Subject: Distribution block for upright panels

We build control panels and sell panel accessories. In our tall panels one supply is split beside the breaker rows, and fitters now chain wires from breaker to breaker. We want a DIN rail distribution terminal block: three phases and neutral in, many wires out. We expect to need 30,000 a year.

Supply: 250/440 V AC, 125 A a pole, copper cables of 10 to 35 mm² coming down from above. The rows need seven outlets on each phase and twelve neutrals, each for 1.5 to 16 mm², solid or with a ferrule, and up to 63 A. Fitters should connect a prepared outgoing wire within five seconds, with no torque check, and free it with an ordinary screwdriver at no more than 70 N.

It goes on a TH35 rail, 35 x 7.5 mm, to IEC 60715. The rail runs upright, and we fit an end bracket above and below. There is room for 450 mm of height, 45 mm of width and 85 mm from the mounting plate. Keep it under 1.5 kg. One person with one screwdriver must be able to take it off.

The panel is indoors, at up to 40 °C, pollution degree 3. Please work to IEC 60947-7-1, with 500 V insulation, 6 kV impulse and 45 K rise at the terminals, and to IEC 60999-1 for wire pulls: 40 N on 1.5 mm², 100 N on 16 mm² and 190 N on 35 mm². Upstream is a limiting breaker, with 10 kA available. Live metal must be finger-safe (IP20) with wires in or out.

Works cost should stay below €30. Our plant has turning, milling, presses, sheet metal, moulding, welding and plating. Die casters, extruders, forges, sinterers, cold headers, spring makers, rubber moulders and printing bureaux are all within reach.

---

**What the panel asks for**

Four separate circuits feed 33 outlets. The electrical cases are 125 A at each inlet, 63 A at one outlet and a limited 10 kA fault. The mechanical cases are the wire pulls, the tightening of the inlets and a 70 N push on a release. For 6 kV I need 5.5 mm of clearance. For 500 V at pollution degree 3 I need 6.3 mm of creepage in a plastic of tracking index 600, or 8 mm in a poorer one. At this density those 1.7 mm matter, so the body is PA6-GF30 V0 of index 600.

**Fitting 33 outlets into 450 x 45 mm**

An outlet for 16 mm² needs a cell about 13 mm by 22 to 24 mm. One column of 33 at 13 mm is 429 mm long before any inlet, and the inlets take another 129 mm. Two columns of crosswise cells are 2 x 23.9 = 47.8 mm wide, which is over the limit of 45 mm. Both lose.

So the 21 phase cells lie crosswise at 13 mm pitch, which takes 273 mm. The twelve neutral cells turn a quarter and run lengthwise at 22.2 mm pitch in a column 13 mm wide. Both columns end at the same height, and the two columns together are 37 mm wide.

**Four thick cables at the head**

Each inlet clamp is 13.4 mm wide. Four abreast with 2.6 mm gaps need 61.4 mm, which is too wide. Four in steps would add two more steps of 47 mm and bring the block to about 503 mm. Two tiers of two fit. The mouths lean 35 degrees forward, so cables come in from above and a screwdriver reaches each screw from the front. The cables of L2 and L3 pass in front of the screws of N and L1, so N and L1 are connected first and freed last.

**Bars on edge**

Four 12 mm bars lying flat with 2.6 mm gaps need 55.8 mm. On edge, the three phase bars take 14.2 mm. Each bar is 3 x 12 mm of copper, 36 mm², so it carries 125/36 = 3.5 A/mm² at the top and less after each outlet. At the welded laps of N and L1 it is locally 27 mm². Doubling the section would cool it further, but the four bars already weigh about 0.44 kg, and as much again would pass 1.5 kg.

The phase bars are only 2.6 mm apart, so air alone won't insulate them. Between each pair a rib of the base rises to 18.6 mm from the back, and a skirt of a separate insulator hangs down to 12.7 mm beside it. They overlap by 5.9 mm. Two insulators are needed. The barrier's slots for the L1 fingers run across L2, and a 0.8 mm liner below closes them.

In a fault, 10 kA in neighbouring bars would push them apart with 2 x 10⁻⁷ x 10⁸ / 0.0056 = 3,600 N/m. The ribs support the bars along most of their length, with 0.2 mm of play a side. Unlimited, the fault would peak at about 17 kA, with nearly three times the force, so the buyer must give the breaker's let-through peak and the ribs be worked out for it. L2 is joggled near the top, as it would otherwise lie partly beside its inlet's 12 mm tail.

**Outlets: push in, press to free**

A screw at each outlet would bring 33 torque checks, so I use a spring clamp. A copper U, 1.5 mm thick and 8 mm wide, is welded on a 6 x 3 mm finger of the bar. A stainless leaf on one wall presses the wire against a rib on the other. At 63 A the U carries 63/12 = 5.3 A/mm².

The clamp must open 6 mm. Two nested leaves, 0.6 and 0.5 mm, do this with less strain than one. A single leaf of the same stiffness would be (0.6³ + 0.5³)^⅓ = 0.70 mm thick and would strain about 16% more in the same shape. A button with a 6 mm stroke pushes the leaves aside. Kerbs on the barrier, or walls and posts of the base, stop it.

The cost aim decides that all 33 outlets share one contact, one pair of leaves and one button shape, in two colours. A smaller clamp for thin wires would save copper, but it would need a second set of dies. As it is, each die makes 990,000 pieces a year.

**Inlets: force closed in steel**

A screw that pulled on the plastic would creep loose. Here a steel tunnel surrounds the copper land. An M8 screw in its top drives a loose pad onto the cable, and the land bears on the tunnel's floor. At 3 N·m the screw gives about 3/(0.2 x 0.008) = 1.9 kN. The tunnel opens 10 mm under the pad. The cover's throat, 8.5 mm wide, passes a rigid stranded 35 mm² core and is meant to stop a 12 mm test finger short of the metal.

**Holding an upright rail**

The rail lies in a 35.3 mm recess. Five fixed lips take its left edge, and five shoulders take side pushes on the right. Two sprung latches catch the right lip. They are 330 mm apart, so one screwdriver can't hold both open. Each therefore stays open on two small teeth after a 3.2 mm pull. The foot has no lengthwise grip, as the end brackets do that.

A 190 N pull on the L1 cable puts roughly 85 N on the upper latch. Its plate is 2 mm thick, so 85 x 5 mm on a 19.6 x 2 mm section gives 33 MPa. A 1.3 mm plate would save 0.7 mm of depth but reach 77 MPa. That is high for moist nylon, and a break could free the live block.

**How the pieces are made**

- **Body pieces, buttons, latches and keepers:** injection moulded. Channels and cells have 0.6 degrees of draft, and slides form windows and barbs. The cover is drawn along its cable mouths.
- **Bars, lands and contacts:** stamped from 3 and 1.5 mm copper strip, laser-welded and then tinned. Laser welding keeps the copper hard, which a brazing furnace would not.
- **Leaves:** stamped and formed from hard 301 strip, with inner bend radii of at least four thicknesses.
- **Tunnels:** sintered, tapped, hardened and zinc-plated. At 120,000 a year, pressing wastes less than milling a closed frame.
- **Screws and pads:** cold-headed with rolled threads and milled slots, and stamped.
- **Suppliers:** the latch springs are coiled to our drawing. No catalogue part is needed.

**Order of assembly**

1. Weld the land and contacts on each bar, then tin it.
2. Run each screw into its tunnel and rivet on the pad.
3. Put the leaves on the contacts' collars, flare these, and slide the tunnels over the lands.
4. Join L2, liner, L1, barrier and L3 sideways.
5. Weld the keepers on the base over latches and springs.
6. Lay in the bars and snap on the head cover.
7. Load the buttons into their housings and snap these on.
8. Test continuity, insulation and button return.

**Check against the brief**

- **Outlets:** met, with 7 a phase and 12 neutral.
- **Height:** met, 408 mm.
- **Width:** met, 40.5 mm, and 43.7 mm with the latches open.
- **Depth:** met, 72.3 mm for the block and 76.8 mm from the plate, where 85 mm is allowed.
- **Mass:** met, about 1.20 kg.
- **Rail and removal:** the latches suit TH35, but the widest such rail, 35.3 mm, fills the recess, which must be widened by its moulding tolerance. One screwdriver with a 1 x 5.5 mm blade fits the slots of the inlet screws and the 6 mm slots of the latches. Hexagon sockets at the inlets would take a key as a second tool, and a 4 mm blade is too weak for 3 N·m. Unlatching with the one screwdriver is to be tested.
- **Cable and wire sizes:** missed for fine-stranded 35 mm² cables; the other sizes are to be tested with the thickest cores and ferrules. A fine-stranded 35 mm² core can be 9.2 mm thick and would have to be squeezed through the 8.5 mm throat. The throat must be wider than that core; how far back the live metal must then sit has to be worked out, and may cost length.
- **Five-second connection and 70 N release:** to be tested. I estimate about 50 N.
- **125 A, 63 A and 45 K rise at 40 °C:** to be tested.
- **500 V, 6 kV:** to be tested. I estimate 6 mm of clearance and 6.4 mm of creepage. The creepage has almost no spare and depends on the index 600 plastic. It has to be worked out with the parts' tolerances, and the overlaps lengthened wherever it falls below 6.3 mm.
- **10 kA behind the breaker:** to be tested, as is the short-time current of IEC 60947-7-1.
- **Wire pulls:** to be tested. At the outlets they rely on the leaf's edge notching the copper.
- **Finger safety:** to be tested with the jointed finger at every opening.
- **€30:** not costed, which must be done before release. Shared outlet parts, stamping and sintering serve it.

There are two more weak spots. The leaves reach an estimated 0.70% strain at full stroke, which is the limit for this strip. Their set and fatigue are still to be calculated, and the leaves thinned if they fail. The inlet screws hold by thread friction and need retightening at service, and those of N and L1 can be reached only with the cables of L2 and L3 out. That stays open: I must ask the buyer whether such service is possible, and otherwise rearrange the head so that all four screws stay within reach.

**Inlets and rail recess not ready for release**

The model that follows doesn't have the wider throat or the wider rail recess yet. That holds up its release.

design.py (build123d, millimetres) builds the pieces and their assembly, and ends with product, the parts list, where each made piece names the folder of its shop programs. Its other words: bodies: what moves as one, the first standing still; joins: how the copies of a body hold; joints: a tree, each at 0 in the pose drawn; stops: copies that meet at the end of a range; couples: gears, screws, belts and cables; followers: pushed along until they touch; springs: their two ends; order: each copy with the way it comes from, and how far; show: about six seconds of the product at work; stands: false if it is held, hung or bolted down; mounted: what a wall, door or bench holds; limbs: a latch, tab or flap that bends as part of its piece; yearly: how many are made in a year; spec: the ratings, loads, sizes and flows of such a product; tools: tool points with their payload. Part 1 of 2:

FILE: design.py
"""Four-pole vertical distribution block, 125 A: four tunnel inlets, 12 neutral and 3 x 7 phase push-in outlets."""
import math

from build123d import *


# The block is modelled lying on its back: x across, y from foot to head, z from back to front. A pair is a span.
LENGTH, WIDTH, FRONT = 408, 37, 53
DRAFT, WALL, RIB, PLAY = 0.6, 1.5, 1.2, 0.1
FLOOR = (4.5, 6)
BAR_T, BAR_Z = 3, (6, 18)  # 36 mm2 on edge
LINER_T = 0.8
DECK = BAR_Z[1] + LINER_T
SEAM = DECK + RIB
FOOT, FOOT_R, TOP_CHAMFER = 6, 4, (6.4, 10)
FOOT_POCKET = (13.5, 14.3)

# Outlets
PITCH, PHASE_WAYS, PHASE_X = 13, 21, 29.6
N_PITCH, N_WAYS, N_FIRST, N_X = 22.2, 6, 7.3, PITCH / 2
NICK_X, NICK_Y = (-3, -0.5), (134, 135)
MODULE = PHASE_WAYS * PITCH / 2
HEAD = FOOT + 2 * MODULE
MODULES_Y = [FOOT, FOOT + MODULE]
N_CELLS = [N_FIRST + i * N_PITCH for i in range(N_WAYS)]
N_Y = [m + y for m in MODULES_Y for y in N_CELLS][::-1]
PHASE_Y = [HEAD - (i + 0.5) * PITCH for i in range(PHASE_WAYS)]

# One outlet: x runs from the button toward the wire, whose axis is at 0
FUNNEL = [(FRONT, 5, -5.1, 3), (37, 4.85, -4.9, 4.5), (34, 3.2, -3.5, 3)]  # z, radius, flat side, its corners; takes a 16 mm2 ferrule of DIN 46228-4
CAP_X, CAP_W, DISH = (-13.1, -6.2), 8.7, (4.5, 6.3, 0.6)
BUTTON_X, BUTTON_W, BUTTON_Z, SHOULDER, STROKE = (-15, -5.05), 10.3, (32.8, FRONT - RIB), 50.5, 6
HOLLOW, HOLLOW_W = [(BUTTON_Z[0], -5.8), (35, -6.5), (49.1, -6.7), (51.2, -9)], 8.4  # z and x of the toe's back
CHEEK_SLOPE = [(-10.5, BUTTON_Z[0]), (-16, 45)]  # clears the contact's back wall
SPRING_ROOM, SPRING_ROOM_W, WIRE_ROOM_W, NECK_X = (-15.4, -4.75), 11.1, 8.8, -1.5
KERB_Y, KERB_TOP, KERB_DRAFT, POST_Y = (4.25, 5.3), BUTTON_Z[0] - STROKE, 0.5, (5.5, 13)
CONTACT_X, CONTACT_W, CONTACT_T, CONTACT_R, CONTACT_TOP = (-15.2, 4.9), 8, 1.5, 1.5, 33
BEAD, BEAD_H, BEAD_Z = (5, 2), 0.4, 30  # the rib on which the wire is pressed
COLLAR_D, COLLAR_H, COLLAR_Z, FLARE = (3, 4.5), 1.4, 27, (5.1, 0.3)
SPRING_T, SPRING_W, SPRING_FOOT, SPRING_SET = (0.6, 0.5), 7.6, 23, (2, 2)
LEAVES = [[(11.2, 10, 2.4), (7, -100, 2.6), (0.7, -90, 2.6), (6.9, 71, 2.4), (9.8, 0, 0)],  # length, bend, inner radius
          [(11.2, 10, 3), (6.8, -100, 2.1), (0.6, -93, 2.1), (6, 74, 3.4), (9.4, 0, 0)]]  # clear of the outer bow, so that both bend freely
BOW, BOW_X, SWING = (-14, 0, 42.5), -12.5, 23
CONTACT_LEG = CONTACT_TOP - SEAM - CONTACT_T - CONTACT_R
CONTACT_FLOOR = CONTACT_X[1] - CONTACT_X[0] - 2 * (CONTACT_T + CONTACT_R)
CONTACT_LEGS = [(CONTACT_LEG, 90, CONTACT_R), (CONTACT_FLOOR, 90, CONTACT_R), (CONTACT_LEG, 0, 0)]

# Snap hooks and their windows
HOOK_W, HOOK_T, HOOK_TIP, BARB_W, BARB, BARB_LAND = 10, 1, 9.7, 4, 0.7, 0.5
WINDOW_W, WINDOW_Z, INSET = 4.8, (9, 12.5), RIB + PLAY
N_HOOKS, COVER_HOOKS = (5, 47.5, 69.7, 91.9, 114.1), (295.5, 401)
N_INNER_HOOKS, INNER_BARB_W = [k * PITCH for k in (0.75, 3.75, 5.75, 9.25)], 2.8  # beside the phase housings' barbs
COVER_RIGHT_HOOKS, COVER_HOOK_W = (339, COVER_HOOKS[1]), (HOOK_W, 12)
MIDDLE_WALL, LOW_WALL = (12, PITCH + PLAY), 16  # low, so that the hooks bend only under the contacts

# Both outer seams are laps, for 6 clearance and 7 creepage to the outside
INNER_WALL, GUSSET_X, GUSSET_Z = (1, 2.3), 4, 14  # inside the neutral housings' skirts
FENCE_X, FENCE_Z = (WIDTH + 2 * PLAY, WIDTH + RIB), (LOW_WALL - RIB, 24)  # outside the phase housings and the cover

# Head. In a tier, y runs out of the cable mouth and z out of the screw hole, both from the ridge
TILT, RIDGE, RIDGE_R, TIER_STEP, BLEND_R = 35, (334.3, 74.2), 7, (28.5, -42), 6
POLE_PITCH, TIER_X, VENT_FACE = 16, (20, 17.5), 3
MOUTH_W, MOUTH_Z, ROOF = 14.5, (-41.5, -24), -9.2
THROAT_W, LEAD_IN = (8.65, 8.5), 1.6  # passes a rigid 35 mm2 core, not yet a fine-stranded one, and stops probe B of IEC 61032 short of the metal
THROAT_CORE_X, THROAT_CORE_Y, RAMP_CORE = (5.6, 6.8), -3.5, (-5.8, -39.6)
SCREW_Y, DRIVER_HOLE = -15.5, 7
POCKET_X, POCKET_Y = (0.6, 7.2), (-7.8, -1.5)
OVAL_W, OVAL_REACH, ETCH = 12.5, 22, 0.4
VENT_D, VENT_PITCH, VENT_START, VENT_MARGIN = 3, (5.2, 4.5), (285.5, 27.7), 4.5
PANEL = [(0, 365.5, 21), (VENT_FACE, 357, 36)]  # the sunk left side: x, and its upper back corner there
PANEL_LEAN = 16
VENTS_OPEN_TO, BLIND = 314, 0.7  # beside live metal the vents are blind
COVER_NOTCHES, COVER_NOTCH = (308, 328, 348), 5
SIDE_WINDOW = ((343, 355), (7, 16))
SIDE_FLUTES = [((307, 328), (10, 15)), ((282, 297), (2.5, 6))]
PARTITION_T, PARTITION_END, CRADLE_END, NOSE_WALL, COVER_WALL = 2.2, -48, -24.3, 2.7, 2
GROOVE_Y, GROOVE_TOP, SADDLE_Y, SADDLE_TOP, BATTEN_W = (358, 386.2), 8.2, 393, 9.5, 12.5
SHROUD_X, SHROUD_Y, SHROUD_TOP, SLIT, SLIT_R = (1.4, 2.6), (-8.2, -28), -20, 1, 2  # shuts the upper tunnels in under the seam
END_WALL_Y, END_WALL_TOP, ENTRY_L, ENTRY_ANGLE = (403.5, 405), 17.1, 2.6, 15

# One inlet: z is the screw's axis, from the land's underside
LAND_Z, LAND_W, LAND_TIP, TAIL_W, LAP = -39.5, 9.6, 6, 12, 14
TUNNEL_W, TUNNEL_Y, TUNNEL_R, OPENING = 10.4, (-7.5, LAND_TIP), 0.5, 10  # for 35 mm2
TUNNEL_FLOOR, TUNNEL_SIDE, TUNNEL_TOP = 3, 1.5, 8.5  # for 1.9 kN at 3 Nm
STOP_Y, STOP_Z = TUNNEL_Y[0] + TUNNEL_SIDE, BAR_T + 2 * PLAY
PAD = (10, 10, 2)
THREAD, THREAD_PITCH, SHANK, SCREW_SLOT = 8, 1.25, 19, (1.2, 2.5)  # for a 1 x 5.5 blade
PIN_D, PIN_HEAD, PAD_SINK = 4, 5.6, 6
PAD_Z = BAR_T + OPENING
SCREW_Z = PAD_Z + PAD[2]
TUNNEL_H = SCREW_Z + PLAY  # the open pad stops in the top's corners

# Bars
BAR_PITCH, MIDDLE_BAR = 5.6, 24.35
BAR_X = {"N": 7, "L1": MIDDLE_BAR, "L2": MIDDLE_BAR - BAR_PITCH, "L3": MIDDLE_BAR + BAR_PITCH}
FINGER_W, N_FINGER = 6, 1.5  # 18 mm2 of weld under each contact
JOGGLE_Y, JOGGLE_ANGLE, JOGGLE_L = 293, 10, 13  # leads L2 under its pole
JOGGLE_LEGS = [(JOGGLE_Y, -JOGGLE_ANGLE, BAR_T), (JOGGLE_L, JOGGLE_ANGLE, BAR_T), (LENGTH - JOGGLE_Y, 0, 0)]
CHANNEL, SLOT_W = BAR_T / 2 + 2 * PLAY, FINGER_W + 8 * PLAY
RIB_T, RIB_LEAD, RIBS_END, SKIRT_T, SKIRT_END = 1.05, (0.8, 10), 361, 0.95, 12
BARRIER_X, BARRIER_Y, LINER_LIP, TONGUE_TOP = (14.8, 33.9), (FOOT + 2 * PLAY, JOGGLE_Y - 1), 1, 19.1
SPINE_X = (BAR_X["L2"] + CHANNEL, BAR_X["L3"] - CHANNEL)

# Foot for a TH35 rail (IEC 60715) that runs along the back; the panel's end brackets keep it from sliding
NOTCHES_Y, NOTCH_W = (15, 130.5, 229, 345.5), 20
BACK = -0.7  # the foot's back; leaves room for 2 mm of latch between rail and floor
RECESS_X, SEAT_Z, LIP_Z, LIP_REACH = (INNER_WALL[1], 37.6), 2.3, 1, 1.6
LIPS_Y, LIP_W, SEATS_X = (33.5, 100, 192, 259, 325), 12, ((5.2, 6), (WIDTH - WALL, WIDTH))
LATCHES_Y = NOTCHES_Y[::3]
LATCH_X, LATCH_W, LATCH_NOSE_W, EAR_X, LATCH_TRAVEL, PRY_SLOT = (11, 40.5), 19.6, 8.6, (14, 16), 3.2, (1.2, 6)
ARM_T, ARM_SWING, TOOTH_X, TOOTH_H = 1.5, 4, (2.9, 3.3, 3.6, 4.8), 0.7
COIL_X, COIL_D, COIL_WIRE, COIL_Z = (14.5, 26.5), 3, 0.4, 2.9
KEEPER_X, KEEPER_Z, KEEPER_RIM = (11.5, 31.8), (0.2, 2.2), (10, 11.5)
RIM_X = (EAR_X[1] + LATCH_TRAVEL, KEEPER_X[1])

UPRIGHT = Rot(90, 0, 0)
LOWER = Pos(0, *RIDGE) * Rot(TILT, 0, 0)
UPPER = LOWER * Pos(0, *TIER_STEP)
POLES = {name: tier * Pos(x + side * POLE_PITCH / 2, 0, 0) for name, tier, x, side in
         [("N", UPPER, TIER_X[1], -1), ("L1", UPPER, TIER_X[1], 1), ("L2", LOWER, TIER_X[0], -1), ("L3", LOWER, TIER_X[0], 1)]}
INLETS = {name: pole * Pos(0, SCREW_Y, LAND_Z) for name, pole in POLES.items()}
OUTLETS = [Pos(N_X, y) * Rot(0, 0, -90) for y in N_Y] + [Pos(PHASE_X, y) for y in PHASE_Y]
FEEDS = ["N"] * len(N_Y) + ["L1", "L2", "L3"] * (PHASE_WAYS // 3)
FINGERS_Y = {"N": [y + N_FINGER for y in N_Y], "L1": PHASE_Y[::3], "L2": PHASE_Y[1::3], "L3": PHASE_Y[2::3]}
SIN, COS = math.sin(math.radians(TILT)), math.cos(math.radians(TILT))
LAND_BEND = (INLETS["N"].position.Z - FLOOR[1] - 2 * BAR_T * (1 - COS)) / SIN  # the upper tails lie on the floor
LAND_LEGS = [(LAND_TIP + LAND_BEND, TILT, BAR_T), (LAP, 0, 0)]
CRADLE = LAND_Z - TUNNEL_FLOOR - 2 * PLAY
CUT = Mode.SUBTRACT


def about(middle, size):
    return middle - size / 2, middle + size / 2


def grown(span, by):
    return span[0] - by, span[1] + by


def on_tier(tier, y, z):
    """A tier's point in the side view."""
    return tuple((tier * Pos(0, y, z)).position)[1:]


def at_depth(a, b, z):
    """The point at depth z on the side view's line from a to b."""
    return a[0] + (b[0] - a[0]) * (z - a[1]) / (b[1] - a[1]), z


class Prism(BasePartObject):
    """A block over three spans; its draft narrows it from the start of one span (z, or y) to the end."""

    def __init__(self, x, y, z, draft=0, along="z", mode=Mode.ADD):
        (start, end), across = (z, y) if along == "z" else (y, z)
        way = math.copysign(1, end - start)
        plane = (Plane((sum(x) / 2, sum(y) / 2, start), (1, 0, 0), (0, 0, way)) if along == "z"
                 else Plane((sum(x) / 2, start, sum(z) / 2), (1, 0, 0), (0, way, 0)))
        w, d, h = abs(x[1] - x[0]), abs(across[1] - across[0]), abs(end - start)
        lean = h * math.tan(math.radians(draft))
        wedge = Solid.make_wedge(w, h, d, lean, lean, w - lean, d - lean, Plane((-w / 2, d / 2, 0), (1, 0, 0), (0, -1, 0)))
        super().__init__(Part([plane * wedge]), mode=mode)


def bent_strip(start, heading, legs, thickness, width):
    """Strip bent in the xz plane: its middle line leaves start at the heading."""
    with BuildPart() as strip:
        with BuildSketch(Plane.XZ):
            with BuildLine():
                for length, bend, radius in legs:
                    leg = PolarLine(start, length, heading)
                    if bend:
                        start, heading = JernArc(leg @ 1, leg % 1, radius + thickness / 2, bend) @ 1, heading + bend
            trace(line_width=thickness)
        extrude(amount=width / 2, both=True)
    return strip.part


def hook(width=HOOK_W, barb_width=BARB_W):
    """A leg that hangs from the seam, with its outer face at x = 0 and its barb toward -x."""
    catch = WINDOW_Z[1] - 2 * PLAY
    with BuildPart() as leg:
        with BuildSketch(Plane.XZ):
            Polygon((0, SEAM), (0, catch), (PLAY / 2, HOOK_TIP), (HOOK_T - PLAY, HOOK_TIP), (HOOK_T, SEAM), align=None)
        extrude(amount=width / 2, both=True)
        with BuildSketch(Plane.XZ):
            Polygon((PLAY, catch), (-BARB, catch), (-BARB, catch - BARB_LAND), (PLAY / 2, HOOK_TIP), align=None)
        extrude(amount=barb_width / 2, both=True)
    return leg.part


def hook_places(left_x, left, right_x, right):
    return Locations(*[Pos(left_x, y) for y in left], *[Pos(right_x, y) * Rot(0, 0, 180) for y in right])


def side_openings():
    """The hooks' windows in both walls of the base; the large window and the flutes in its left wall."""
    with BuildPart() as openings:
        with hook_places(0, COVER_HOOKS, WIDTH, PHASE_Y + [*COVER_RIGHT_HOOKS]):
            Prism((0, WALL), about(0, WINDOW_W), WINDOW_Z)
        Prism((0, WALL), *SIDE_WINDOW)
        for flute in SIDE_FLUTES:
            Prism((0, ETCH), *flute)
    return openings.part


def floor_openings():
    """Arches under the middle wall for the inner hooks, and the openings over the rail lips"""
    with BuildPart() as openings:
        with Locations(*[(0, y) for y in PHASE_Y + [m + y for m in MODULES_Y for y in N_INNER_HOOKS]]):
            Prism(grown(MIDDLE_WALL, 3 * PLAY), about(0, INNER_BARB_W + WINDOW_W - BARB_W), (FLOOR[0], WINDOW_Z[1]), DRAFT)
        with Locations(*[(RECESS_X[0], y) for y in LIPS_Y]):
            Prism((0, LIP_REACH), about(0, LIP_W), FLOOR)
    return openings.part


def top_chamfer():
    with BuildPart() as wedge:
        with BuildSketch(Plane.YZ):
            Polygon((LENGTH - TOP_CHAMFER[0], BACK), (LENGTH, BACK), (LENGTH, TOP_CHAMFER[1]), align=None)
        extrude(amount=WIDTH)
    return wedge.part


def rail_foot():
    """The rail lies on two seats, between a wall with fixed lips and five fixed shoulders."""
    wall = RECESS_X[1]
    with BuildPart() as foot:
        Prism((0, RECESS_X[0]), (0, LENGTH), (BACK, FLOOR[0]))
        for x in SEATS_X:
            Prism(x, (0, LENGTH), (SEAT_Z, FLOOR[0]))
        with Locations(*[(RECESS_X[0], y) for y in LIPS_Y]):
            Prism((0, LIP_REACH), about(0, LIP_W), (BACK, LIP_Z))
        with BuildSketch(*[Plane.XZ.offset(-y) for y in LIPS_Y]):
            Polygon((WIDTH, FLOOR[1]), (WIDTH, SEAT_Z), (wall, SEAT_Z), (wall, BACK + WALL / 2), (wall + WALL / 2, BACK), (wall + WALL, BACK), (wall + WALL, FLOOR[1]), align=None)
        extrude(amount=LIP_W / 2, both=True)
        with Locations(*[(0, y) for y in NOTCHES_Y]):
            Prism((0, WIDTH), about(0, NOTCH_W), (BACK, FLOOR[0]), mode=CUT)
    return foot.part


def channel_ribs():
    """A rib with a lead-in on each side of each bar"""
    low = BAR_Z[1] - PLAY
    with BuildPart() as ribs:
        for name, side, end, top in [("N", -1, RIBS_END, SEAM), ("N", 1, RIBS_END, SEAM), ("L1", -1, RIBS_END, low), ("L1", 1, RIBS_END, low),
                                     ("L2", -1, BARRIER_Y[1], low), ("L3", 1, RIBS_END, TONGUE_TOP)]:
            x, y, knee = about(BAR_X[name] + side * (CHANNEL + RIB_T / 2), RIB_T), (FOOT - 1, end), top - RIB_LEAD[0]
            lean = (knee - FLOOR[1]) * math.tan(math.radians(DRAFT))
            Prism(x, y, (FLOOR[1], knee), DRAFT)
            Prism(grown(x, -lean), grown(y, -lean), (knee, top), RIB_LEAD[1])
    return ribs.part


def neutral_walls():
    """The barbed wall inside the neutral housings, the middle wall and its posts; their tops stop the blue buttons"""
    post, catch = (PITCH - INNER_WALL[1], PITCH - INNER_WALL[0]), WINDOW_Z[0] + 2 * PLAY
    with BuildPart() as walls:
        Prism(INNER_WALL, (FOOT - 1, HEAD + 1), (FLOOR[1], GUSSET_Z - 3 * PLAY), DRAFT)
        with Locations(*[(0, y) for y in MODULES_Y]):
            Prism(INNER_WALL, grown((0, MODULE), -WALL), (FLOOR[1], KERB_TOP), DRAFT)
        with BuildSketch(*[Plane.XZ.offset(-m - y) for m in MODULES_Y for y in N_HOOKS]):
            Polygon((RIB, WINDOW_Z[1]), (2 * PLAY, catch + BARB_LAND), (2 * PLAY, catch), (RIB, catch), align=None)
        extrude(amount=BARB_W / 2, both=True)
        Prism(MIDDLE_WALL, (FOOT - 1, HEAD), (FLOOR[1], LOW_WALL), DRAFT)
        with Locations(*[(0, y) for y in N_Y]):
            Prism(post, POST_Y, (FLOOR[1], KERB_TOP), DRAFT)
            Prism((post[0], MIDDLE_WALL[1]), POST_Y, (FLOOR[1], LOW_WALL), DRAFT)
    return walls.part


def make_base():
    """The long trough that carries the bars, with the rail foot on its back."""
    with BuildPart() as base:
        with BuildSketch(Plane.YZ):  # foot
            Polygon((0, FLOOR[0]), (FOOT + PLAY, FLOOR[0]), (FOOT - ETCH, FRONT), (0, FRONT), align=None)
        extrude(amount=WIDTH)
        Prism((0, WIDTH), (0, LENGTH), (FLOOR[0], SEAM))
        Prism((RIB, WIDTH - RIB), (FOOT, LENGTH + 1), (SEAM, FLOOR[1]), DRAFT, mode=CUT)
        Prism((-1, 2 * RIB), (FOOT, HEAD), (SEAM, FLOOR[1]), DRAFT, mode=CUT)  # the neutral housings form this side
        Prism((WIDTH - 1, FENCE_X[1]), (FOOT_R, LENGTH), FENCE_Z)
        for end, sill in ((HEAD, LOW_WALL), (LENGTH + 1, SEAM)):
            Prism((WIDTH - 2 * RIB, FENCE_X[0]), (FOOT, end), (FENCE_Z[1], sill), DRAFT, mode=CUT)
        with Locations((WIDTH / 2, 0, (FLOOR[0] + FRONT) / 2)), Locations(*[(i * (FOOT_POCKET[0] + WALL) / 2, 0, k * (FOOT_POCKET[1] + WALL)) for i in (-1, 1) for k in (-1, 0, 1)]):
            Prism(about(0, FOOT_POCKET[0]), (0, FOOT - WALL - ETCH), about(0, FOOT_POCKET[1]), DRAFT, "y", CUT)
        for x, side in ((RIB, 1), (WIDTH - RIB, -1)):  # lead-ins for the cover's top hooks
            with Locations(Pos(x, LENGTH - ENTRY_L) * Rot(0, 0, side * ENTRY_ANGLE)):
                Prism((0, side * WALL), (-ENTRY_L, 2 * ENTRY_L), (SEAM, FLOOR[1]), DRAFT, mode=CUT)
        with Locations((TIER_X[1], sum(GROOVE_Y) / 2)), PolarLocations(0, 2):  # groove for the cover's partition
            Prism((PARTITION_T / 2, (POLE_PITCH - TAIL_W) / 2 - PLAY), about(0, GROOVE_Y[1] - GROOVE_Y[0]), (FLOOR[1], GROOVE_TOP))
        Prism((0, WIDTH), about(SADDLE_Y, WALL), (FLOOR[1], SADDLE_TOP))  # takes the screwdriver's push from the cover's cradle
        Prism(grown((0, WIDTH), -INSET - HOOK_T - SLIT), END_WALL_Y, (FLOOR[1], END_WALL_TOP), DRAFT)
        add([neutral_walls(), channel_ribs(), rail_foot()])
        with Locations(*[(0, y + side * sum(KEEPER_RIM) / 2) for y in LATCHES_Y for side in (-1, 1)]):
            Prism(RIM_X, about(0, WALL), (FLOOR[0], FLOOR[0] + ETCH), mode=CUT)

        add([floor_openings(), side_openings(), top_chamfer()], mode=CUT)
        with BuildSketch():  # the foot's round corners
            Rectangle(WIDTH, FOOT_R, align=Align.MIN)
            RectangleRounded(WIDTH, LENGTH, FOOT_R, align=Align.MIN, mode=CUT)
        extrude(amount=FRONT, both=True, mode=CUT)
    return base.part


def finger_slots(name, side):
    """Slots for a bar's fingers, open toward one side."""
    x = (BAR_X[name] - side * CHANNEL, BAR_X[name] + side * WIDTH)
    return [Prism(x, about(y, SLOT_W), (BAR_Z[1] - LINER_LIP if name == "L2" else BAR_Z[1], SEAM), mode=Mode.PRIVATE) for y in FINGERS_Y[name]]


def make_liner():
    """Slides in between the welded bars L2 and L1, covers both and closes the barrier's slots"""
    right, spine = SPINE_X[1] - SKIRT_T - 2 * PLAY, (BARRIER_Y[0], RIBS_END)
    with BuildPart() as liner:
        for x, y, end in ((BARRIER_X[0], BARRIER_Y, BAR_Z[1] - LINER_LIP), (SPINE_X[0], spine, SKIRT_END)):
            Prism((x, right), y, (BAR_Z[1], DECK))
            Prism((x, x + SKIRT_T), y, (BAR_Z[1], end), DRAFT)
        add(finger_slots("L2", -1) + finger_slots("L1", 1), mode=CUT)
    return liner.part


def make_barrier():
    """Slides in over the liner, between L1 and L3: its skirt and groove overlap the base's ribs, its kerbs the housings' walls"""
    skirt, spine, kerb = (SPINE_X[1] - SKIRT_T, SPINE_X[1]), (BARRIER_Y[0], RIBS_END), about(0, CONTACT_X[1] - CONTACT_X[0])
    with BuildPart() as barrier:
        for x, y in ((BARRIER_X, BARRIER_Y), (SPINE_X, spine)):
            Prism(x, y, (DECK, SEAM))
            Prism((skirt[0], x[1]), y, (BAR_Z[1], DECK))
        Prism(skirt, spine, (BAR_Z[1], SKIRT_END), DRAFT)
        with Locations(*[(PHASE_X + sum(CONTACT_X) / 2, y) for y in PHASE_Y]), PolarLocations(0, 2):
            Prism(kerb, (KERB_Y[0], PITCH / 2), (DECK, SEAM))
            Prism(kerb, KERB_Y, (SEAM, KERB_TOP), KERB_DRAFT)
        Prism(about(BAR_X["L3"] + CHANNEL + RIB_T / 2, WALL), (0, RIBS_END), (BAR_Z[1], TONGUE_TOP + PLAY), mode=CUT)
        add(finger_slots("L2", -1) + finger_slots("L1", -1) + finger_slots("L3", 1), mode=CUT)
        split(bisect_by=Plane.ZX.offset(BARRIER_Y[0]))
    return barrier.part


def funnel():
    with BuildPart() as entry:
        for z, radius, flat, corner in FUNNEL:
            with BuildSketch(Plane.XY.offset(z)) as section:
                with BuildLine():
                    Polyline((0, radius), (flat, radius), (flat, -radius), (0, -radius))
                    CenterArc((0, 0), radius, -90, 180)
                make_face()
                fillet(section.vertices().group_by(Axis.X)[0], corner)
        loft(ruled=True)
    return entry.part


def cell():
    """The room behind a funnel for contact, spring and button"""
    with BuildPart() as room:
        Prism(SPRING_ROOM, about(0, SPRING_ROOM_W), (SEAM, SHOULDER), DRAFT)
        for x, top in ((CONTACT_X[1] + 2 * PLAY, CONTACT_TOP + PLAY), (CONTACT_X[1] - CONTACT_T + PLAY, FUNNEL[-1][0]), (NECK_X, SHOULDER)):
            Prism((CAP_X[1], x), about(0, WIRE_ROOM_W), (SEAM, top), DRAFT)
        Prism(grown(CAP_X, 1.5 * PLAY), about(0, CAP_W + 4 * PLAY), (BUTTON_Z[1], FRONT), DRAFT)
        Prism((SPRING_ROOM[0], CAP_X[1] + 5 * PLAY), about(0, SPRING_ROOM_W), (SEAM, BUTTON_Z[1]), DRAFT)
        Prism((CAP_X[0] - RIB / 2, CAP_X[1]), about(0, CAP_W + RIB), (BUTTON_Z[1], FRONT), 30)  # leads the cap back in
    return room.part


def kerb_room():
    return Prism((CAP_X[1], CONTACT_X[1] + 2 * PLAY), about(0, SPRING_ROOM_W), (SEAM, KERB_TOP), DRAFT, mode=Mode.PRIVATE)


def make_phase_housing():
    left, right, width = PITCH + PLAY - PHASE_X, WIDTH - PHASE_X, PITCH - PLAY
    with BuildPart() as housing:
        Prism((left, right), about(0, width), (SEAM, FRONT), DRAFT)
        add([cell(), kerb_room(), funnel()], mode=CUT)
        add(Pos(left, 0) * hook(width - PLAY, INNER_BARB_W))  # the legs are as wide as the cell, and also screen the bars
        add(Pos(right - INSET, 0) * Rot(0, 0, 180) * hook(width - PLAY))
    return housing.part


def neutral_cells():
    return [Pos(0, y) * Rot(0, 0, -90) for y in N_CELLS]


def make_neutral_housing():
    """Six cells; the left wall runs down over the base's wall as a skirt, whose windows catch the barbs."""
    rooms, run, inside = [cell(), funnel()], grown((0, MODULE), -PLAY / 2), -SPRING_ROOM_W / 2
    with BuildPart() as housing:
        Prism((-PITCH, inside), run, (SEAM, FLOOR[1] + PLAY), DRAFT)
        for y in ((run[0], run[0] + RIB), (run[1] - RIB, run[1])):  # gussets lengthen the path through the end joints
            Prism((-PITCH, GUSSET_X - N_X), y, (SEAM, GUSSET_Z), DRAFT)
        split(bisect_by=Plane.YZ.offset(-N_X))
        with Locations(*[(-N_X, y) for y in N_HOOKS]):
            Prism((0, WALL), about(0, WINDOW_W), WINDOW_Z, mode=CUT)
        Prism(about(0, PITCH), run, (SEAM, FRONT), DRAFT)
        Prism((inside, INNER_WALL[1] + PLAY - N_X), grown(run, -RIB), (SEAM, KERB_TOP), DRAFT, mode=CUT)
        Prism(NICK_X, NICK_Y, (FRONT, FRONT - ETCH), mode=CUT)
        with Locations(*neutral_cells()):
            add(rooms, mode=CUT)
        with hook_places(0, [], MIDDLE_WALL[0] - PLAY - N_X, N_INNER_HOOKS):
            add(hook(BARB_W, INNER_BARB_W))
    return housing.part


def button_hollow():
    """The room in a button for the springs' bow"""
    with BuildPart() as hollow:
        for z, x in HOLLOW:
            with BuildSketch(Plane.XY.offset(z)), Locations((x, 0)):
                Rectangle(WIDTH, HOLLOW_W - 2 * (z - BUTTON_Z[0]) * math.tan(math.radians(DRAFT)), align=(Align.MAX, Align.CENTER))
        loft(ruled=True)
        with BuildSketch(Plane.XZ):
            Polygon(*CHEEK_SLOPE, (CHEEK_SLOPE[1][0], BUTTON_Z[0]), align=None)
        extrude(amount=BUTTON_W, both=True)
    return hollow.part


def make_button():
    """The toe opens the clamp 6 mm and then still meets the leaf at 42 degrees, so it comes back; the cheeks guide it and end the stroke."""
    with BuildPart() as button:
        Prism(BUTTON_X, about(0, BUTTON_W), BUTTON_Z, DRAFT)
        Prism(CAP_X, about(0, CAP_W), (BUTTON_Z[1], FRONT), DRAFT)
        Prism(about(sum(CAP_X) / 2, DISH[0]), about(0, DISH[1]), (FRONT, FRONT - DISH[2]), 30, mode=CUT)
        add(button_hollow(), mode=CUT)
        Prism((CAP_X[1] - PLAY / 2, 0), about(0, PITCH), (FRONT, SHOULDER), DRAFT, mode=CUT)  # a step under the funnel's wall
    return button.part


def make_contact(staked=True):
    """A copper U: the springs sit on a flared collar of one wall and press the wire on a rib of the other"""
    with BuildPart() as contact:
        add(bent_strip((CONTACT_X[0] + CONTACT_T / 2, CONTACT_TOP), -90, CONTACT_LEGS, CONTACT_T, CONTACT_W))
        for x, mode in ((CONTACT_X[1] - CONTACT_T, Mode.ADD), (CONTACT_X[1], CUT)):
            with BuildSketch(Plane((x, 0, BEAD_Z), (0, 1, 0), (-1, 0, 0))):
                Rectangle(BEAD[0] + 2 * BEAD_H, BEAD[1] + 2 * BEAD_H)
            extrude(amount=BEAD_H, taper=45, mode=mode)
        wall, stack = Plane.YZ.shift_origin((0, 0, COLLAR_Z)).offset(CONTACT_X[0]), sum(SPRING_T)
        steps = [(CONTACT_T, COLLAR_D[1], stack), (CONTACT_T + stack, *FLARE)] if staked else [(CONTACT_T, COLLAR_D[1], COLLAR_H)]
        for start, diameter, height in steps:
            with BuildSketch(wall.offset(start)):
                Circle(diameter / 2)
            extrude(amount=height)
        with BuildSketch(wall):
            Circle(COLLAR_D[0] / 2)
        extrude(amount=CONTACT_T + COLLAR_H, mode=CUT)
        if staked:
            with Locations(wall.offset(CONTACT_T + stack + FLARE[1] / 2)):
                Cone(COLLAR_D[0] / 2, (COLLAR_D[1] + PLAY) / 2, FLARE[1], mode=CUT)
    return contact.part


def make_leaf(layer):
    """Layer 0 bites the wire with its edge, layer 1 nests in it and backs its leg"""
    back, thickness = CONTACT_X[0] + CONTACT_T + sum(SPRING_T[:layer]), SPRING_T[layer]
    with BuildPart() as spring:
        add(bent_strip((back + thickness / 2, SPRING_FOOT), 90, LEAVES[layer], thickness, SPRING_W))
        with BuildSketch(Plane.YZ.offset(back)), Locations((0, COLLAR_Z)):
            Circle((COLLAR_D[1] + PLAY) / 2)
        extrude(amount=thickness, mode=CUT)
    return spring.part


def mouths():
    """The sides close to the throat, and the floor is a ramp up to the land's face."""
    (back, front), rise = MOUTH_Z, LAND_Z + STOP_Z - MOUTH_Z[0]
    sections = [(0, MOUTH_W, MOUTH_Z), (-LEAD_IN, THROAT_W[0], (back - rise * LEAD_IN / ROOF, front - 1)), (ROOF, THROAT_W[1], (back + rise, LAND_Z + PAD_Z))]
    with BuildPart() as mouth:
        for y, width, span in sections:
            with BuildSketch(Plane.XZ.offset(-y)), Locations((0, sum(span) / 2)):
                Rectangle(width, span[1] - span[0])
        loft(ruled=True)
    return [pole * mouth.part for pole in POLES.values()]


def nose_openings():
    """At each pole: two pockets in the ridge, the screwdriver's hole and the lower half of the oval."""
    with BuildPart() as openings:
        with Locations((0, 0), (-sum(POCKET_X), 0)):
            Prism(POCKET_X, POCKET_Y, (1, MOUTH_Z[1] + WALL), DRAFT)
        with BuildSketch(Plane.XY.offset(-ETCH / 2)):
            SlotOverall(2 * OVAL_REACH, OVAL_W, rotation=90)
            split(bisect_by=Plane.XZ.offset(-sum(POCKET_Y) / 2))
        extrude(amount=1 + ETCH / 2)
        with BuildSketch(), Locations((0, SCREW_Y)):
            Circle(DRIVER_HOLE / 2)
        extrude(amount=-NOSE_WALL)
    return [pole * openings.part for pole in POLES.values()]


def sunk_panel():
    with BuildPart() as panel:
        for x, y, z in PANEL:
            with BuildSketch(Plane.YZ.offset(x)):
                Polygon((HEAD - 1, z), (y, z), (y + (RIDGE[1] - z) * math.tan(math.radians(PANEL_LEAN)), RIDGE[1]), (HEAD - 1, RIDGE[1]), align=None)
        loft(ruled=True)
    return panel.part


def vent_field():
    """The sunk left side of the head with its staggered vents, and the notches at the seam."""
    lattice = [(VENT_START[0] + (i - k % 2 / 2) * VENT_PITCH[0], VENT_START[1] + k * VENT_PITCH[1]) for i in range(16) for k in range(9)]
    seen = [(spot, (LOWER.inverse() * Pos(0, *spot)).position) for spot in lattice]
    vents = [spot for spot, p in seen if p.Y < (-VENT_MARGIN if p.Z > MOUTH_Z[0] - VENT_D else 0) and (p.Z < -VENT_MARGIN or spot[1] < FRONT - VENT_MARGIN)]
    with BuildPart() as field:
        with BuildSketch(Plane.YZ), Locations(*vents):
            Circle(VENT_D / 2)
        extrude(amount=2 * VENT_FACE)
        add(Pos(BLIND, 0) * sunk_panel(), mode=Mode.INTERSECT)
        add(sunk_panel())
        with BuildSketch(Plane.YZ), Locations(*vents):
            Circle(VENT_D / 2)
        extrude(amount=BLIND)
        with BuildSketch(Plane.YZ), Locations(*[spot for spot in vents if spot[0] < VENTS_OPEN_TO]):
            Circle(VENT_D / 2)
        extrude(amount=VENT_FACE + COVER_WALL)
        with Locations(*[(0, y, SEAM) for y in COVER_NOTCHES]):
            Prism((0, 1), about(0, COVER_NOTCH), (0, COVER_NOTCH))
    return field.part


def head_rooms():
    """The rooms for the tunnels, open toward the back along the cables' line"""
    right, through, tunnel_top = WIDTH - COVER_WALL + PLAY, (ROOF, -100), LAND_Z + TUNNEL_H + TUNNEL_TOP + 3 * PLAY
    with BuildPart() as lower:
        with Locations(LOWER):
            Prism((2 * TIER_X[0] - right, right), through, (-60, 30), -DRAFT, "y")
        with BuildSketch(Plane.XZ.offset(-HEAD)):  # the wall follows the panel's bevel
            Polygon((INSET + HOOK_T, SEAM), (2 * VENT_FACE, SEAM), (2 * VENT_FACE, PANEL[1][2] + WALL), align=None)
        extrude(amount=HEAD - LENGTH)
        with BuildSketch(Plane.YZ):
            nose, heel = on_tier(LOWER, ROOF, -COVER_WALL), on_tier(LOWER, CRADLE_END, CRADLE - NOSE_WALL)
            Polygon(on_tier(LOWER, ROOF, CRADLE), nose, at_depth(nose, on_tier(LOWER, PARTITION_END, -WALL), FRONT - COVER_WALL), (HEAD, FRONT - COVER_WALL),
                    (HEAD, 0), (heel[0], 0), heel, on_tier(LOWER, CRADLE_END, CRADLE - 1.5 * PLAY), align=None)
        extrude(amount=WIDTH, mode=Mode.INTERSECT)
    with BuildPart() as upper, Locations(UPPER):
        left, right = grown((0, WIDTH), -SHROUD_X[1])
        Prism((left, right), through, (CRADLE, tunnel_top), -DRAFT, "y")
        Prism((VENT_FACE + WALL, right), through, (CRADLE, -NOSE_WALL), -DRAFT, "y")
        Prism((right - 2 * WALL, right), (ROOF, THROAT_CORE_Y), (LAND_Z + BAR_T, MOUTH_Z[1]), DRAFT, "y")
    with BuildPart() as cores:  # even walls round the throats
        with Locations(*POLES.values()):
            for side in (-1, 1):
                Prism([side * x for x in THROAT_CORE_X], (ROOF, THROAT_CORE_Y), (CRADLE, MOUTH_Z[1]), DRAFT, "y")
            Prism(about(0, 2 * THROAT_CORE_X[1]), (ROOF, RAMP_CORE[0]), (CRADLE, RAMP_CORE[1]), DRAFT, "y")
        with Locations(UPPER, UPPER * Pos(WIDTH, 0)):  # the shroud's corners stay shut under the seam
            Prism(grown(about(0, 4 * COVER_WALL), RIB), (ROOF, 0), (CRADLE - WALL, LAND_Z + BAR_T), -DRAFT, "y", CUT)
    return [lower.part, upper.part + cores.part]


def cover_hooks():
    """A slit parts the top hooks from the shroud, so that they can bend; its corner is round, as they carry the cables' pull."""
    with BuildPart() as hooks:
        for left, right, width in zip(COVER_HOOKS, COVER_RIGHT_HOOKS, COVER_HOOK_W):
            with hook_places(INSET, [left], WIDTH - INSET, [right]):
                add(hook(width))
        with BuildSketch(Plane(UPPER * Plane.YZ.location)), Locations((SHROUD_Y[0] + SLIT, CRADLE - WALL - SLIT)):
            RectangleRounded(2 * HOOK_W, 2 * HOOK_W, SLIT_R, align=(Align.MAX, Align.MIN))
        extrude(amount=WIDTH, mode=CUT)
    return hooks.part


def make_head_cover():
    upper_ridge, valley = on_tier(UPPER, 0, 0), on_tier(LOWER, 0, MOUTH_Z[0])
    blend = at_depth(RIDGE, on_tier(LOWER, -TIER_STEP[0], MOUTH_Z[0] - TIER_STEP[1]), FRONT)
    with BuildPart() as cover:
        with BuildSketch(Plane.YZ) as side:
            Polygon((HEAD + PLAY, SEAM), at_depth(upper_ridge, on_tier(UPPER, 0, -1), SEAM), upper_ridge, valley, RIDGE, blend, (HEAD + PLAY, FRONT), align=None)
            for corner, radius in ((RIDGE, RIDGE_R), (upper_ridge, RIDGE_R), (blend, BLEND_R)):
                fillet(side.vertices().sort_by_distance(corner)[0], radius)
        extrude(amount=WIDTH)
        with Locations(UPPER):  # cradle under the upper tunnels
            Prism(grown((0, WIDTH), -2 * COVER_WALL), (-ETCH, CRADLE_END), (CRADLE - WALL, MOUTH_Z[1]), DRAFT, "y")
            for end, back in ((CRADLE_END, CRADLE - WALL + 2 * PLAY), (SHROUD_Y[1], LAND_Z)):
                Prism(grown((0, WIDTH), -SHROUD_X[0]), (SHROUD_Y[0], end), (back, SHROUD_TOP), DRAFT, "y")
        add(head_rooms(), mode=CUT)
        for tier, x, z, floor in ((LOWER, about(TIER_X[0], PARTITION_T), (CRADLE - COVER_WALL, -1), SEAM), (UPPER, about(TIER_X[1], PARTITION_T), (CRADLE - RIB, -1), FLOOR[1] + PLAY)):
            add((tier * Prism(x, (ROOF, PARTITION_END), z, DRAFT, "y", Mode.PRIVATE)).split(Plane.XY.offset(floor)))
        root = (LOWER.inverse() * Pos(0, COVER_RIGHT_HOOKS[0] - HOOK_W / 2, SEAM)).position  # a batten carries this hook
        batten = Prism((WIDTH - INSET - HOOK_T, WIDTH - 1), (root.Y - 1, TIER_STEP[0] + ROOF), (root.Z - BATTEN_W, root.Z + PLAY), -DRAFT, "y", Mode.PRIVATE)
        add((LOWER * batten).split(Plane.XY.offset(SEAM)))
        add(cover_hooks())
        with BuildSketch(*[Plane(pole * Rot(90, 0, 0)) for pole in POLES.values()]):
            SlotOverall(2 * OVAL_REACH, OVAL_W, rotation=90)
        extrude(amount=ETCH, mode=CUT)
        add([*mouths(), *nose_openings(), vent_field()], mode=CUT)
    return cover.part


def make_land():
    """The tongue on which the cable is clamped; its shoulders locate the tunnel."""
    with BuildPart() as land:
        add(bent_strip((-LAND_TIP, BAR_T / 2), 0, LAND_LEGS, BAR_T, TAIL_W), rotation=(0, 0, -90))
        with Locations((0, 0), (-(LAND_W + TAIL_W) / 2, 0)):
            Prism((LAND_W / 2, TAIL_W / 2), (TUNNEL_Y[0] - 2 * PLAY, LAND_TIP), (0, BAR_T), mode=CUT)
    return land.part


def make_tunnel(drilled=True):
    """A closed frame, so that the clamping force stays in steel; its back wall stops the cable and keeps it on the land"""
    with BuildPart() as tunnel:
        with BuildSketch(Plane.XZ.offset(-TUNNEL_Y[1])):
            with Locations((0, -TUNNEL_FLOOR)):
                RectangleRounded(TUNNEL_W + 2 * TUNNEL_SIDE, TUNNEL_FLOOR + TUNNEL_H + TUNNEL_TOP, TUNNEL_SIDE, align=(Align.CENTER, Align.MIN))
            RectangleRounded(TUNNEL_W, TUNNEL_H, TUNNEL_R, align=(Align.CENTER, Align.MIN), mode=CUT)
        extrude(amount=TUNNEL_Y[1] - TUNNEL_Y[0])
        Prism(about(0, TUNNEL_W), (TUNNEL_Y[0], STOP_Y), (STOP_Z, TUNNEL_H))
        if drilled:  # the riveting punch reaches the screw's pin through the floor
            for z, diameter, depth in ((TUNNEL_H, THREAD, TUNNEL_TOP), (0, PAD_SINK, -TUNNEL_FLOOR)):
                with BuildSketch(Plane.XY.offset(z)):
                    Circle(diameter / 2)
                extrude(amount=depth, mode=CUT)
    return tunnel.part


def make_pad():
    with BuildPart() as pad:
        with BuildSketch():
            RectangleRounded(*PAD[:2], 1)
            Circle(PIN_D / 2 + PLAY, mode=CUT)
        extrude(amount=PAD[2])
        Cone(PAD_SINK / 2, PIN_D / 2, (PAD_SINK - PIN_D) / 2, align=(Align.CENTER, Align.CENTER, Align.MIN), mode=CUT)
    return pad.part


def screw_profile(shank=THREAD, riveted=True):
    """Half the screw, as (radius, z); its shoulder is at z = 0, and its pin is riveted loosely and flush in the pad."""
    pin, head, r, end = PIN_D / 2, PIN_HEAD / 2, shank / 2, -PAD[2]
    spare = (head ** 3 - pin ** 3) / (3 * pin ** 2) - (head - pin)
    tip = [(0, end), (head, end), (pin, end + head - pin)] if riveted else [(0, end - spare), (pin, end - spare)]
    return [*tip, (pin, 0), (r - ETCH, 0), (r, ETCH), (r, SHANK - ETCH), (r - ETCH, SHANK), (0, SHANK)]


def make_screw(riveted=True):
    with BuildPart() as screw:
        with BuildSketch(Plane.XZ):
            Polygon(*screw_profile(riveted=riveted), align=None)
        revolve(axis=Axis.Z)
        with BuildSketch(Plane.XY.offset(SHANK)):
            Rectangle(2 * THREAD, SCREW_SLOT[0])
        extrude(amount=-SCREW_SLOT[1], mode=CUT)
    return screw.part


def bar_outline(name):
    """A bar's side view: a comb with a finger for each contact, and a seat for the land's tail."""
    seat = (INLETS[name] * Pos(0, -LAND_BEND - 2 * BAR_T * SIN, 2 * BAR_T * (1 - COS))).position
    (back, front), end, lap = BAR_Z, seat.Y, seat.Y - LAP
    if seat.Z > front:
        head = [(end, back), (end, seat.Z), (lap, seat.Z), (lap - BAR_T, front)]
    else:
        head = [(lap, back), (lap, back + BAR_T), (end, back + BAR_T), (end, back + 2 * BAR_T), (end - 2 * BAR_T, front)]
    comb = [(y + side * FINGER_W / 2, z) for y in FINGERS_Y[name] for side, z in ((1, front), (1, SEAM), (-1, SEAM), (-1, front))]
    return [(comb[-1][0], back), *head, *comb[:-1]]


def make_bar(name):
    """Modelled flat: x along the block, y toward the front"""
    with BuildPart() as bar:
        with BuildSketch():
            Polygon(*bar_outline(name), align=None)
        extrude(amount=2 * BAR_T if name == "L2" else BAR_T / 2, both=True)
        if name == "L2":
            add(bent_strip((0, 0), 0, JOGGLE_LEGS, BAR_T, 2 * FRONT), mode=Mode.INTERSECT)
    return bar.part


def make_latch():
    """Its ramped nose catches the rail's right lip; drawn right out, it stays open by two teeth that click over the left seat"""
    plate, wall, post, edge = (SEAT_Z + PLAY, FLOOR[0] - PLAY), RECESS_X[1], COIL_X[1] + WALL, LATCH_W / 2
    with BuildPart() as latch:
        with BuildSketch(Plane.XY.offset(plate[0])):
            tooth = zip(TOOTH_X[::-1], (edge, edge + TOOTH_H, edge + TOOTH_H, edge))
            Polygon((TOOTH_X[0], edge - ARM_T), (EAR_X[0], edge - ARM_T), (EAR_X[0], edge), *tooth, align=None)
            mirror(about=Plane.XZ)
        extrude(amount=plate[1] - plate[0], dir=(0, 0, 1))
        Prism(LATCH_X, about(0, LATCH_W - 4 * ARM_T), plate)
        Prism((EAR_X[0], LATCH_X[1]), about(0, LATCH_W), plate)
        Prism(EAR_X, about(0, 2 * KEEPER_RIM[1]), plate)
        Prism((COIL_X[0], post), about(0, COIL_D + 4 * PLAY), plate, mode=CUT)
        Prism((COIL_X[0] - WALL, COIL_X[0]), about(0, COIL_D), (COIL_Z - COIL_D / 2, plate[0]))
        Prism((wall - LIP_REACH, wall), about(0, LATCH_NOSE_W), plate, mode=CUT)
        with BuildSketch(Plane.XZ):
            Polygon((wall, plate[0]), (wall, LIP_Z), (wall - LIP_REACH, LIP_Z), (wall - LIP_REACH, LIP_Z - 2 * PLAY), (wall - PLAY, BACK), (LATCH_X[1], BACK), (LATCH_X[1], plate[0]), align=None)
        extrude(amount=LATCH_NOSE_W / 2, both=True)
        Prism(about((wall + LATCH_X[1]) / 2, PRY_SLOT[0]), about(0, PRY_SLOT[1]), (plate[1], BACK), DRAFT, mode=CUT)
    return latch.part


def make_keeper():
    """Guides the latch, houses its spring and stops it both ways"""
    (back, face), bed = KEEPER_Z, COIL_Z - COIL_D / 2 - 2 * PLAY
    with BuildPart() as keeper:
        Prism(KEEPER_X, about(0, 2 * KEEPER_RIM[1]), KEEPER_Z)
        Prism(KEEPER_X, about(0, COIL_D + 2 * WALL), (BACK, back))
        Prism((COIL_X[0] - WALL - 2 * PLAY, COIL_X[1]), about(0, COIL_D + 4 * PLAY), (bed, face), mode=CUT)
        Prism((COIL_X[1] - RIB, COIL_X[1]), about(0, COIL_D), (BACK, bed), mode=CUT)  # for the blade that holds the spring back while the keeper goes on
        Prism((COIL_X[1], COIL_X[1] + WALL), about(0, COIL_D), (face, FLOOR[0] - PLAY))
        with Locations((0, 0), (0, -sum(KEEPER_RIM))):
            Prism(RIM_X, KEEPER_RIM, (face, FLOOR[0] + ETCH))
    return keeper.part


def make_latch_spring():
    with BuildPart() as spring:
        with BuildSketch():
            Circle(COIL_D / 2)
            Circle(COIL_D / 2 - COIL_WIRE, mode=CUT)
        extrude(amount=COIL_X[1] - COIL_X[0])
    return spring.part


def outlets_of(*names):
    return [UPRIGHT * place for place, feed in zip(OUTLETS, FEEDS) if feed in names]

if __name__ == "__main__":
    neutral_housing, phase_housing, button = make_neutral_housing(), make_phase_housing(), make_button()
    contact, clamp_spring, backing_spring = make_contact(), make_leaf(0), make_leaf(1)
    land, tunnel, pad, screw = make_land(), make_tunnel(), make_pad(), make_screw()
    latch, keeper, latch_spring = make_latch(), make_keeper(), make_latch_spring()
    on_edge = {name: UPRIGHT * Plane.YZ.offset(x).location for name, x in BAR_X.items()}
    assembly = Compound(children=[
        UPRIGHT * make_base(),  # Base-1
        UPRIGHT * make_head_cover(),  # Head cover-1
        UPRIGHT * make_barrier(),  # Barrier-1
        UPRIGHT * make_liner(),  # Liner-1
        *[UPRIGHT * Pos(N_X, y) * neutral_housing for y in MODULES_Y[::-1]],  # Neutral housing
        *[place * phase_housing for place in outlets_of("L1", "L2", "L3")],  # Phase housing
        *[place * button for place in outlets_of("N")],  # Blue button
        *[place * button for place in outlets_of("L1", "L2", "L3")],  # Black button
        *[place * clamp_spring for place in outlets_of(*POLES)],  # Clamp spring
        *[place * backing_spring for place in outlets_of(*POLES)],  # Backing spring
        *[place * contact for place in outlets_of(*POLES)],  # Outlet contact
        on_edge["N"] * make_bar("N"),  # Busbar N-1
        on_edge["L1"] * make_bar("L1"),  # Busbar L1-1
        on_edge["L2"] * make_bar("L2"),  # Busbar L2-1
        on_edge["L3"] * make_bar("L3"),  # Busbar L3-1
        *[UPRIGHT * place * land for place in INLETS.values()],  # Inlet land
        *[UPRIGHT * place * tunnel for place in INLETS.values()],  # Tunnel
        *[UPRIGHT * place * Pos(0, 0, PAD_Z) * pad for place in INLETS.values()],  # Pressure pad
        *[UPRIGHT * place * Pos(0, 0, SCREW_Z) * screw for place in INLETS.values()],  # Clamp screw
        *[UPRIGHT * Pos(0, y) * latch for y in LATCHES_Y],  # Rail latch
        *[UPRIGHT * Pos(0, y) * keeper for y in LATCHES_Y],  # Latch keeper
        *[UPRIGHT * Pos(COIL_X[0], y, COIL_Z) * Rot(0, 90, 0) * latch_spring for y in LATCHES_Y],  # Latch spring
    ])


def point(place, *xyz):
    return list((UPRIGHT * place * Pos(*xyz)).position)


def piece(folder, material, finish, **more):
    return {"folder": folder, "material": material, "finish": finish, **more}


def put(copies, way, travel):
    return {"put": copies, "from": list(way), "travel": travel}


NYLON, GREY, COPPER, TIN, ZINC = "PA6-GF30 V0", "#e6e6e4 plastic", "copper ETP", "tin", "zinc steel"  # nylon of tracking index 600
TO_FRONT, TO_BACK, TO_RIGHT, CABLE_WAY, SCREW_WAY = Vector(0, -1, 0), Vector(0, 1, 0), Vector(1, 0, 0), Vector(0, -SIN, COS), Vector(0, -COS, -SIN)
bodies, joins, joints, stops, couples, limbs, followers, springs = {"frame": []}, [], [], [], [], [], [], []
housings, subassemblies = {}, []

for i, (place, feed) in enumerate(zip(OUTLETS, FEEDS)):
    contact, name = f"Outlet contact-{i + 1}", f"release {i + 1}"
    spring, backing, sideways = f"Clamp spring-{i + 1}", f"Backing spring-{i + 1}", (UPRIGHT * place).y_axis.direction
    knob, housing = ((f"Blue button-{i + 1}", f"Neutral housing-{i // N_WAYS + 1}") if feed == "N"
                     else (f"Black button-{i + 1 - len(N_Y)}", f"Phase housing-{i + 1 - len(N_Y)}"))
    housings.setdefault(housing, []).append(knob)
    bodies[f"button {i + 1}"] = [knob]
    joins.append([contact, f"Busbar {feed}-1", "weld"])  # by laser, through the open U's floor, in a jig that places contacts and land
    joins += [[contact, spring, "stake"], [contact, backing, "stake"]]  # on the bare bar: a horn enters the U's open side under the legs and flares the collar
    subassemblies.append({"group": f"leaves {i + 1}", "steps": [{"put": [spring]}, put([backing], sideways, 10)]})
    joints.append({"name": name, "type": "slide", "on": "frame", "moves": f"button {i + 1}", "at": point(place, sum(BUTTON_X) / 2, 0, SHOULDER), "axis": TO_BACK, "range": [0, STROKE]})
    stops += [{"joint": name, "at": 0, "between": [knob, housing]}, {"joint": name, "at": STROKE, "between": [knob, "Base-1" if feed == "N" else "Barrier-1"]}]
    for leg, leaf, pusher in ((f"leg {i + 1}", spring, knob), (f"backing leg {i + 1}", backing, f"leg {i + 1}")):
        limbs.append({"name": leg, "of": leaf, "box": [[BOW_X, -SPRING_W, SEAM], [CONTACT_X[1], SPRING_W, SHOULDER]],
                      "at": point(place, *BOW), "axis": sideways, "range": [0, SWING]})
        followers.append({"joint": leg, "between": [leg, pusher], "toward": -1})

for i, (pole, place) in enumerate(INLETS.items(), 1):
    bodies |= {f"pad {pole}": [f"Pressure pad-{i}"], f"screw {pole}": [f"Clamp screw-{i}"]}
    joins.append([f"Inlet land-{i}", f"Busbar {pole}-1", "weld"])  # by laser, from both sides, so that the copper stays hard
    axis = {"at": point(place, 0, 0, TUNNEL_H), "axis": -SCREW_WAY}
    joints += [{"name": f"clamp {pole}", "type": "slide", "on": "frame", "moves": f"pad {pole}", **axis, "range": [0, OPENING]},
               {"name": f"tighten {pole}", "type": "hinge", "on": f"pad {pole}", "moves": f"screw {pole}", **axis, "range": [0, 360 * OPENING / THREAD_PITCH]}]
    couples.append({"follows": f"clamp {pole}", "drive": f"tighten {pole}", "ratio": THREAD_PITCH / 360, "between": [f"Tunnel-{i}", f"Clamp screw-{i}"]})
    stops += [{"joint": f"clamp {pole}", "at": 0, "between": [f"Pressure pad-{i}", f"Tunnel-{i}"]},
              {"joint": f"clamp {pole}", "at": OPENING, "between": [f"Pressure pad-{i}", f"Inlet land-{i}"]}]
    ways, off_collar = [k for k, feed in enumerate(FEEDS, 1) if feed == pole], Vector(0, 0, -1) if pole == "N" else TO_RIGHT
    subassemblies += [
        {"group": f"bar {pole}", "steps": [{"put": [f"Busbar {pole}-1"]}, put([f"Inlet land-{i}"], TO_BACK if i < 3 else TO_FRONT, 40),
                                           put([f"Outlet contact-{k}" for k in ways], TO_FRONT, 50)]},
        {"group": f"tunnel {pole}", "steps": [{"put": [f"Tunnel-{i}"]}, put([f"Pressure pad-{i}"], CABLE_WAY, 20), put([f"Clamp screw-{i}"], SCREW_WAY, 20)]},
        {"group": f"pole {pole}", "steps": [
            {"put": [f"@bar {pole}"]},
            {"put": [f"@leaves {k}" for k in ways], "path": [off_collar * (COLLAR_H + PLAY), TO_FRONT * 40]},  # their legs are squeezed meanwhile
            put([f"@tunnel {pole}"], CABLE_WAY, 80)]}]

for i, y in enumerate(LATCHES_Y, 1):
    bodies[f"latch {i}"] = [f"Rail latch-{i}"]
    joins.append([f"Latch keeper-{i}", "Base-1", "weld"])  # ultrasonic
    joints.append({"name": f"unlatch {i}", "type": "slide", "on": "frame", "moves": f"latch {i}", "at": point(Pos(0, y), COIL_X[1], 0, COIL_Z), "axis": TO_RIGHT,
                   "range": [0, LATCH_TRAVEL], "holds_by": [f"Rail latch-{i}", "Base-1"]})
    for arm, side in ((f"lower detent {i}", -1), (f"upper detent {i}", 1)):
        y0, y1 = about(side * LATCH_W / 2, 3 * ARM_T)
        limbs.append({"name": arm, "of": f"Rail latch-{i}", "box": [[0, y0, 0], [EAR_X[0] - PLAY, y1, FLOOR[1]]],
                      "at": point(Pos(0, y), EAR_X[0], side * (LATCH_W - ARM_T) / 2, SEAT_Z), "axis": TO_FRONT * side, "range": [0, ARM_SWING]})
        followers.append({"joint": arm, "between": [arm, "Base-1"], "toward": -1})
    stops += [{"joint": f"unlatch {i}", "at": at, "between": [f"Rail latch-{i}", f"Latch keeper-{i}"]} for at in (0, LATCH_TRAVEL)]
    springs.append({"copy": f"Latch spring-{i}", "from": ["frame", point(Pos(0, y), COIL_X[1], 0, COIL_Z)], "to": [f"latch {i}", point(Pos(0, y), COIL_X[0], 0, COIL_Z)]})

product = {
    "name": "Four-pole vertical distribution block, 125 A, 33 outlets",
    "yearly": 30000,
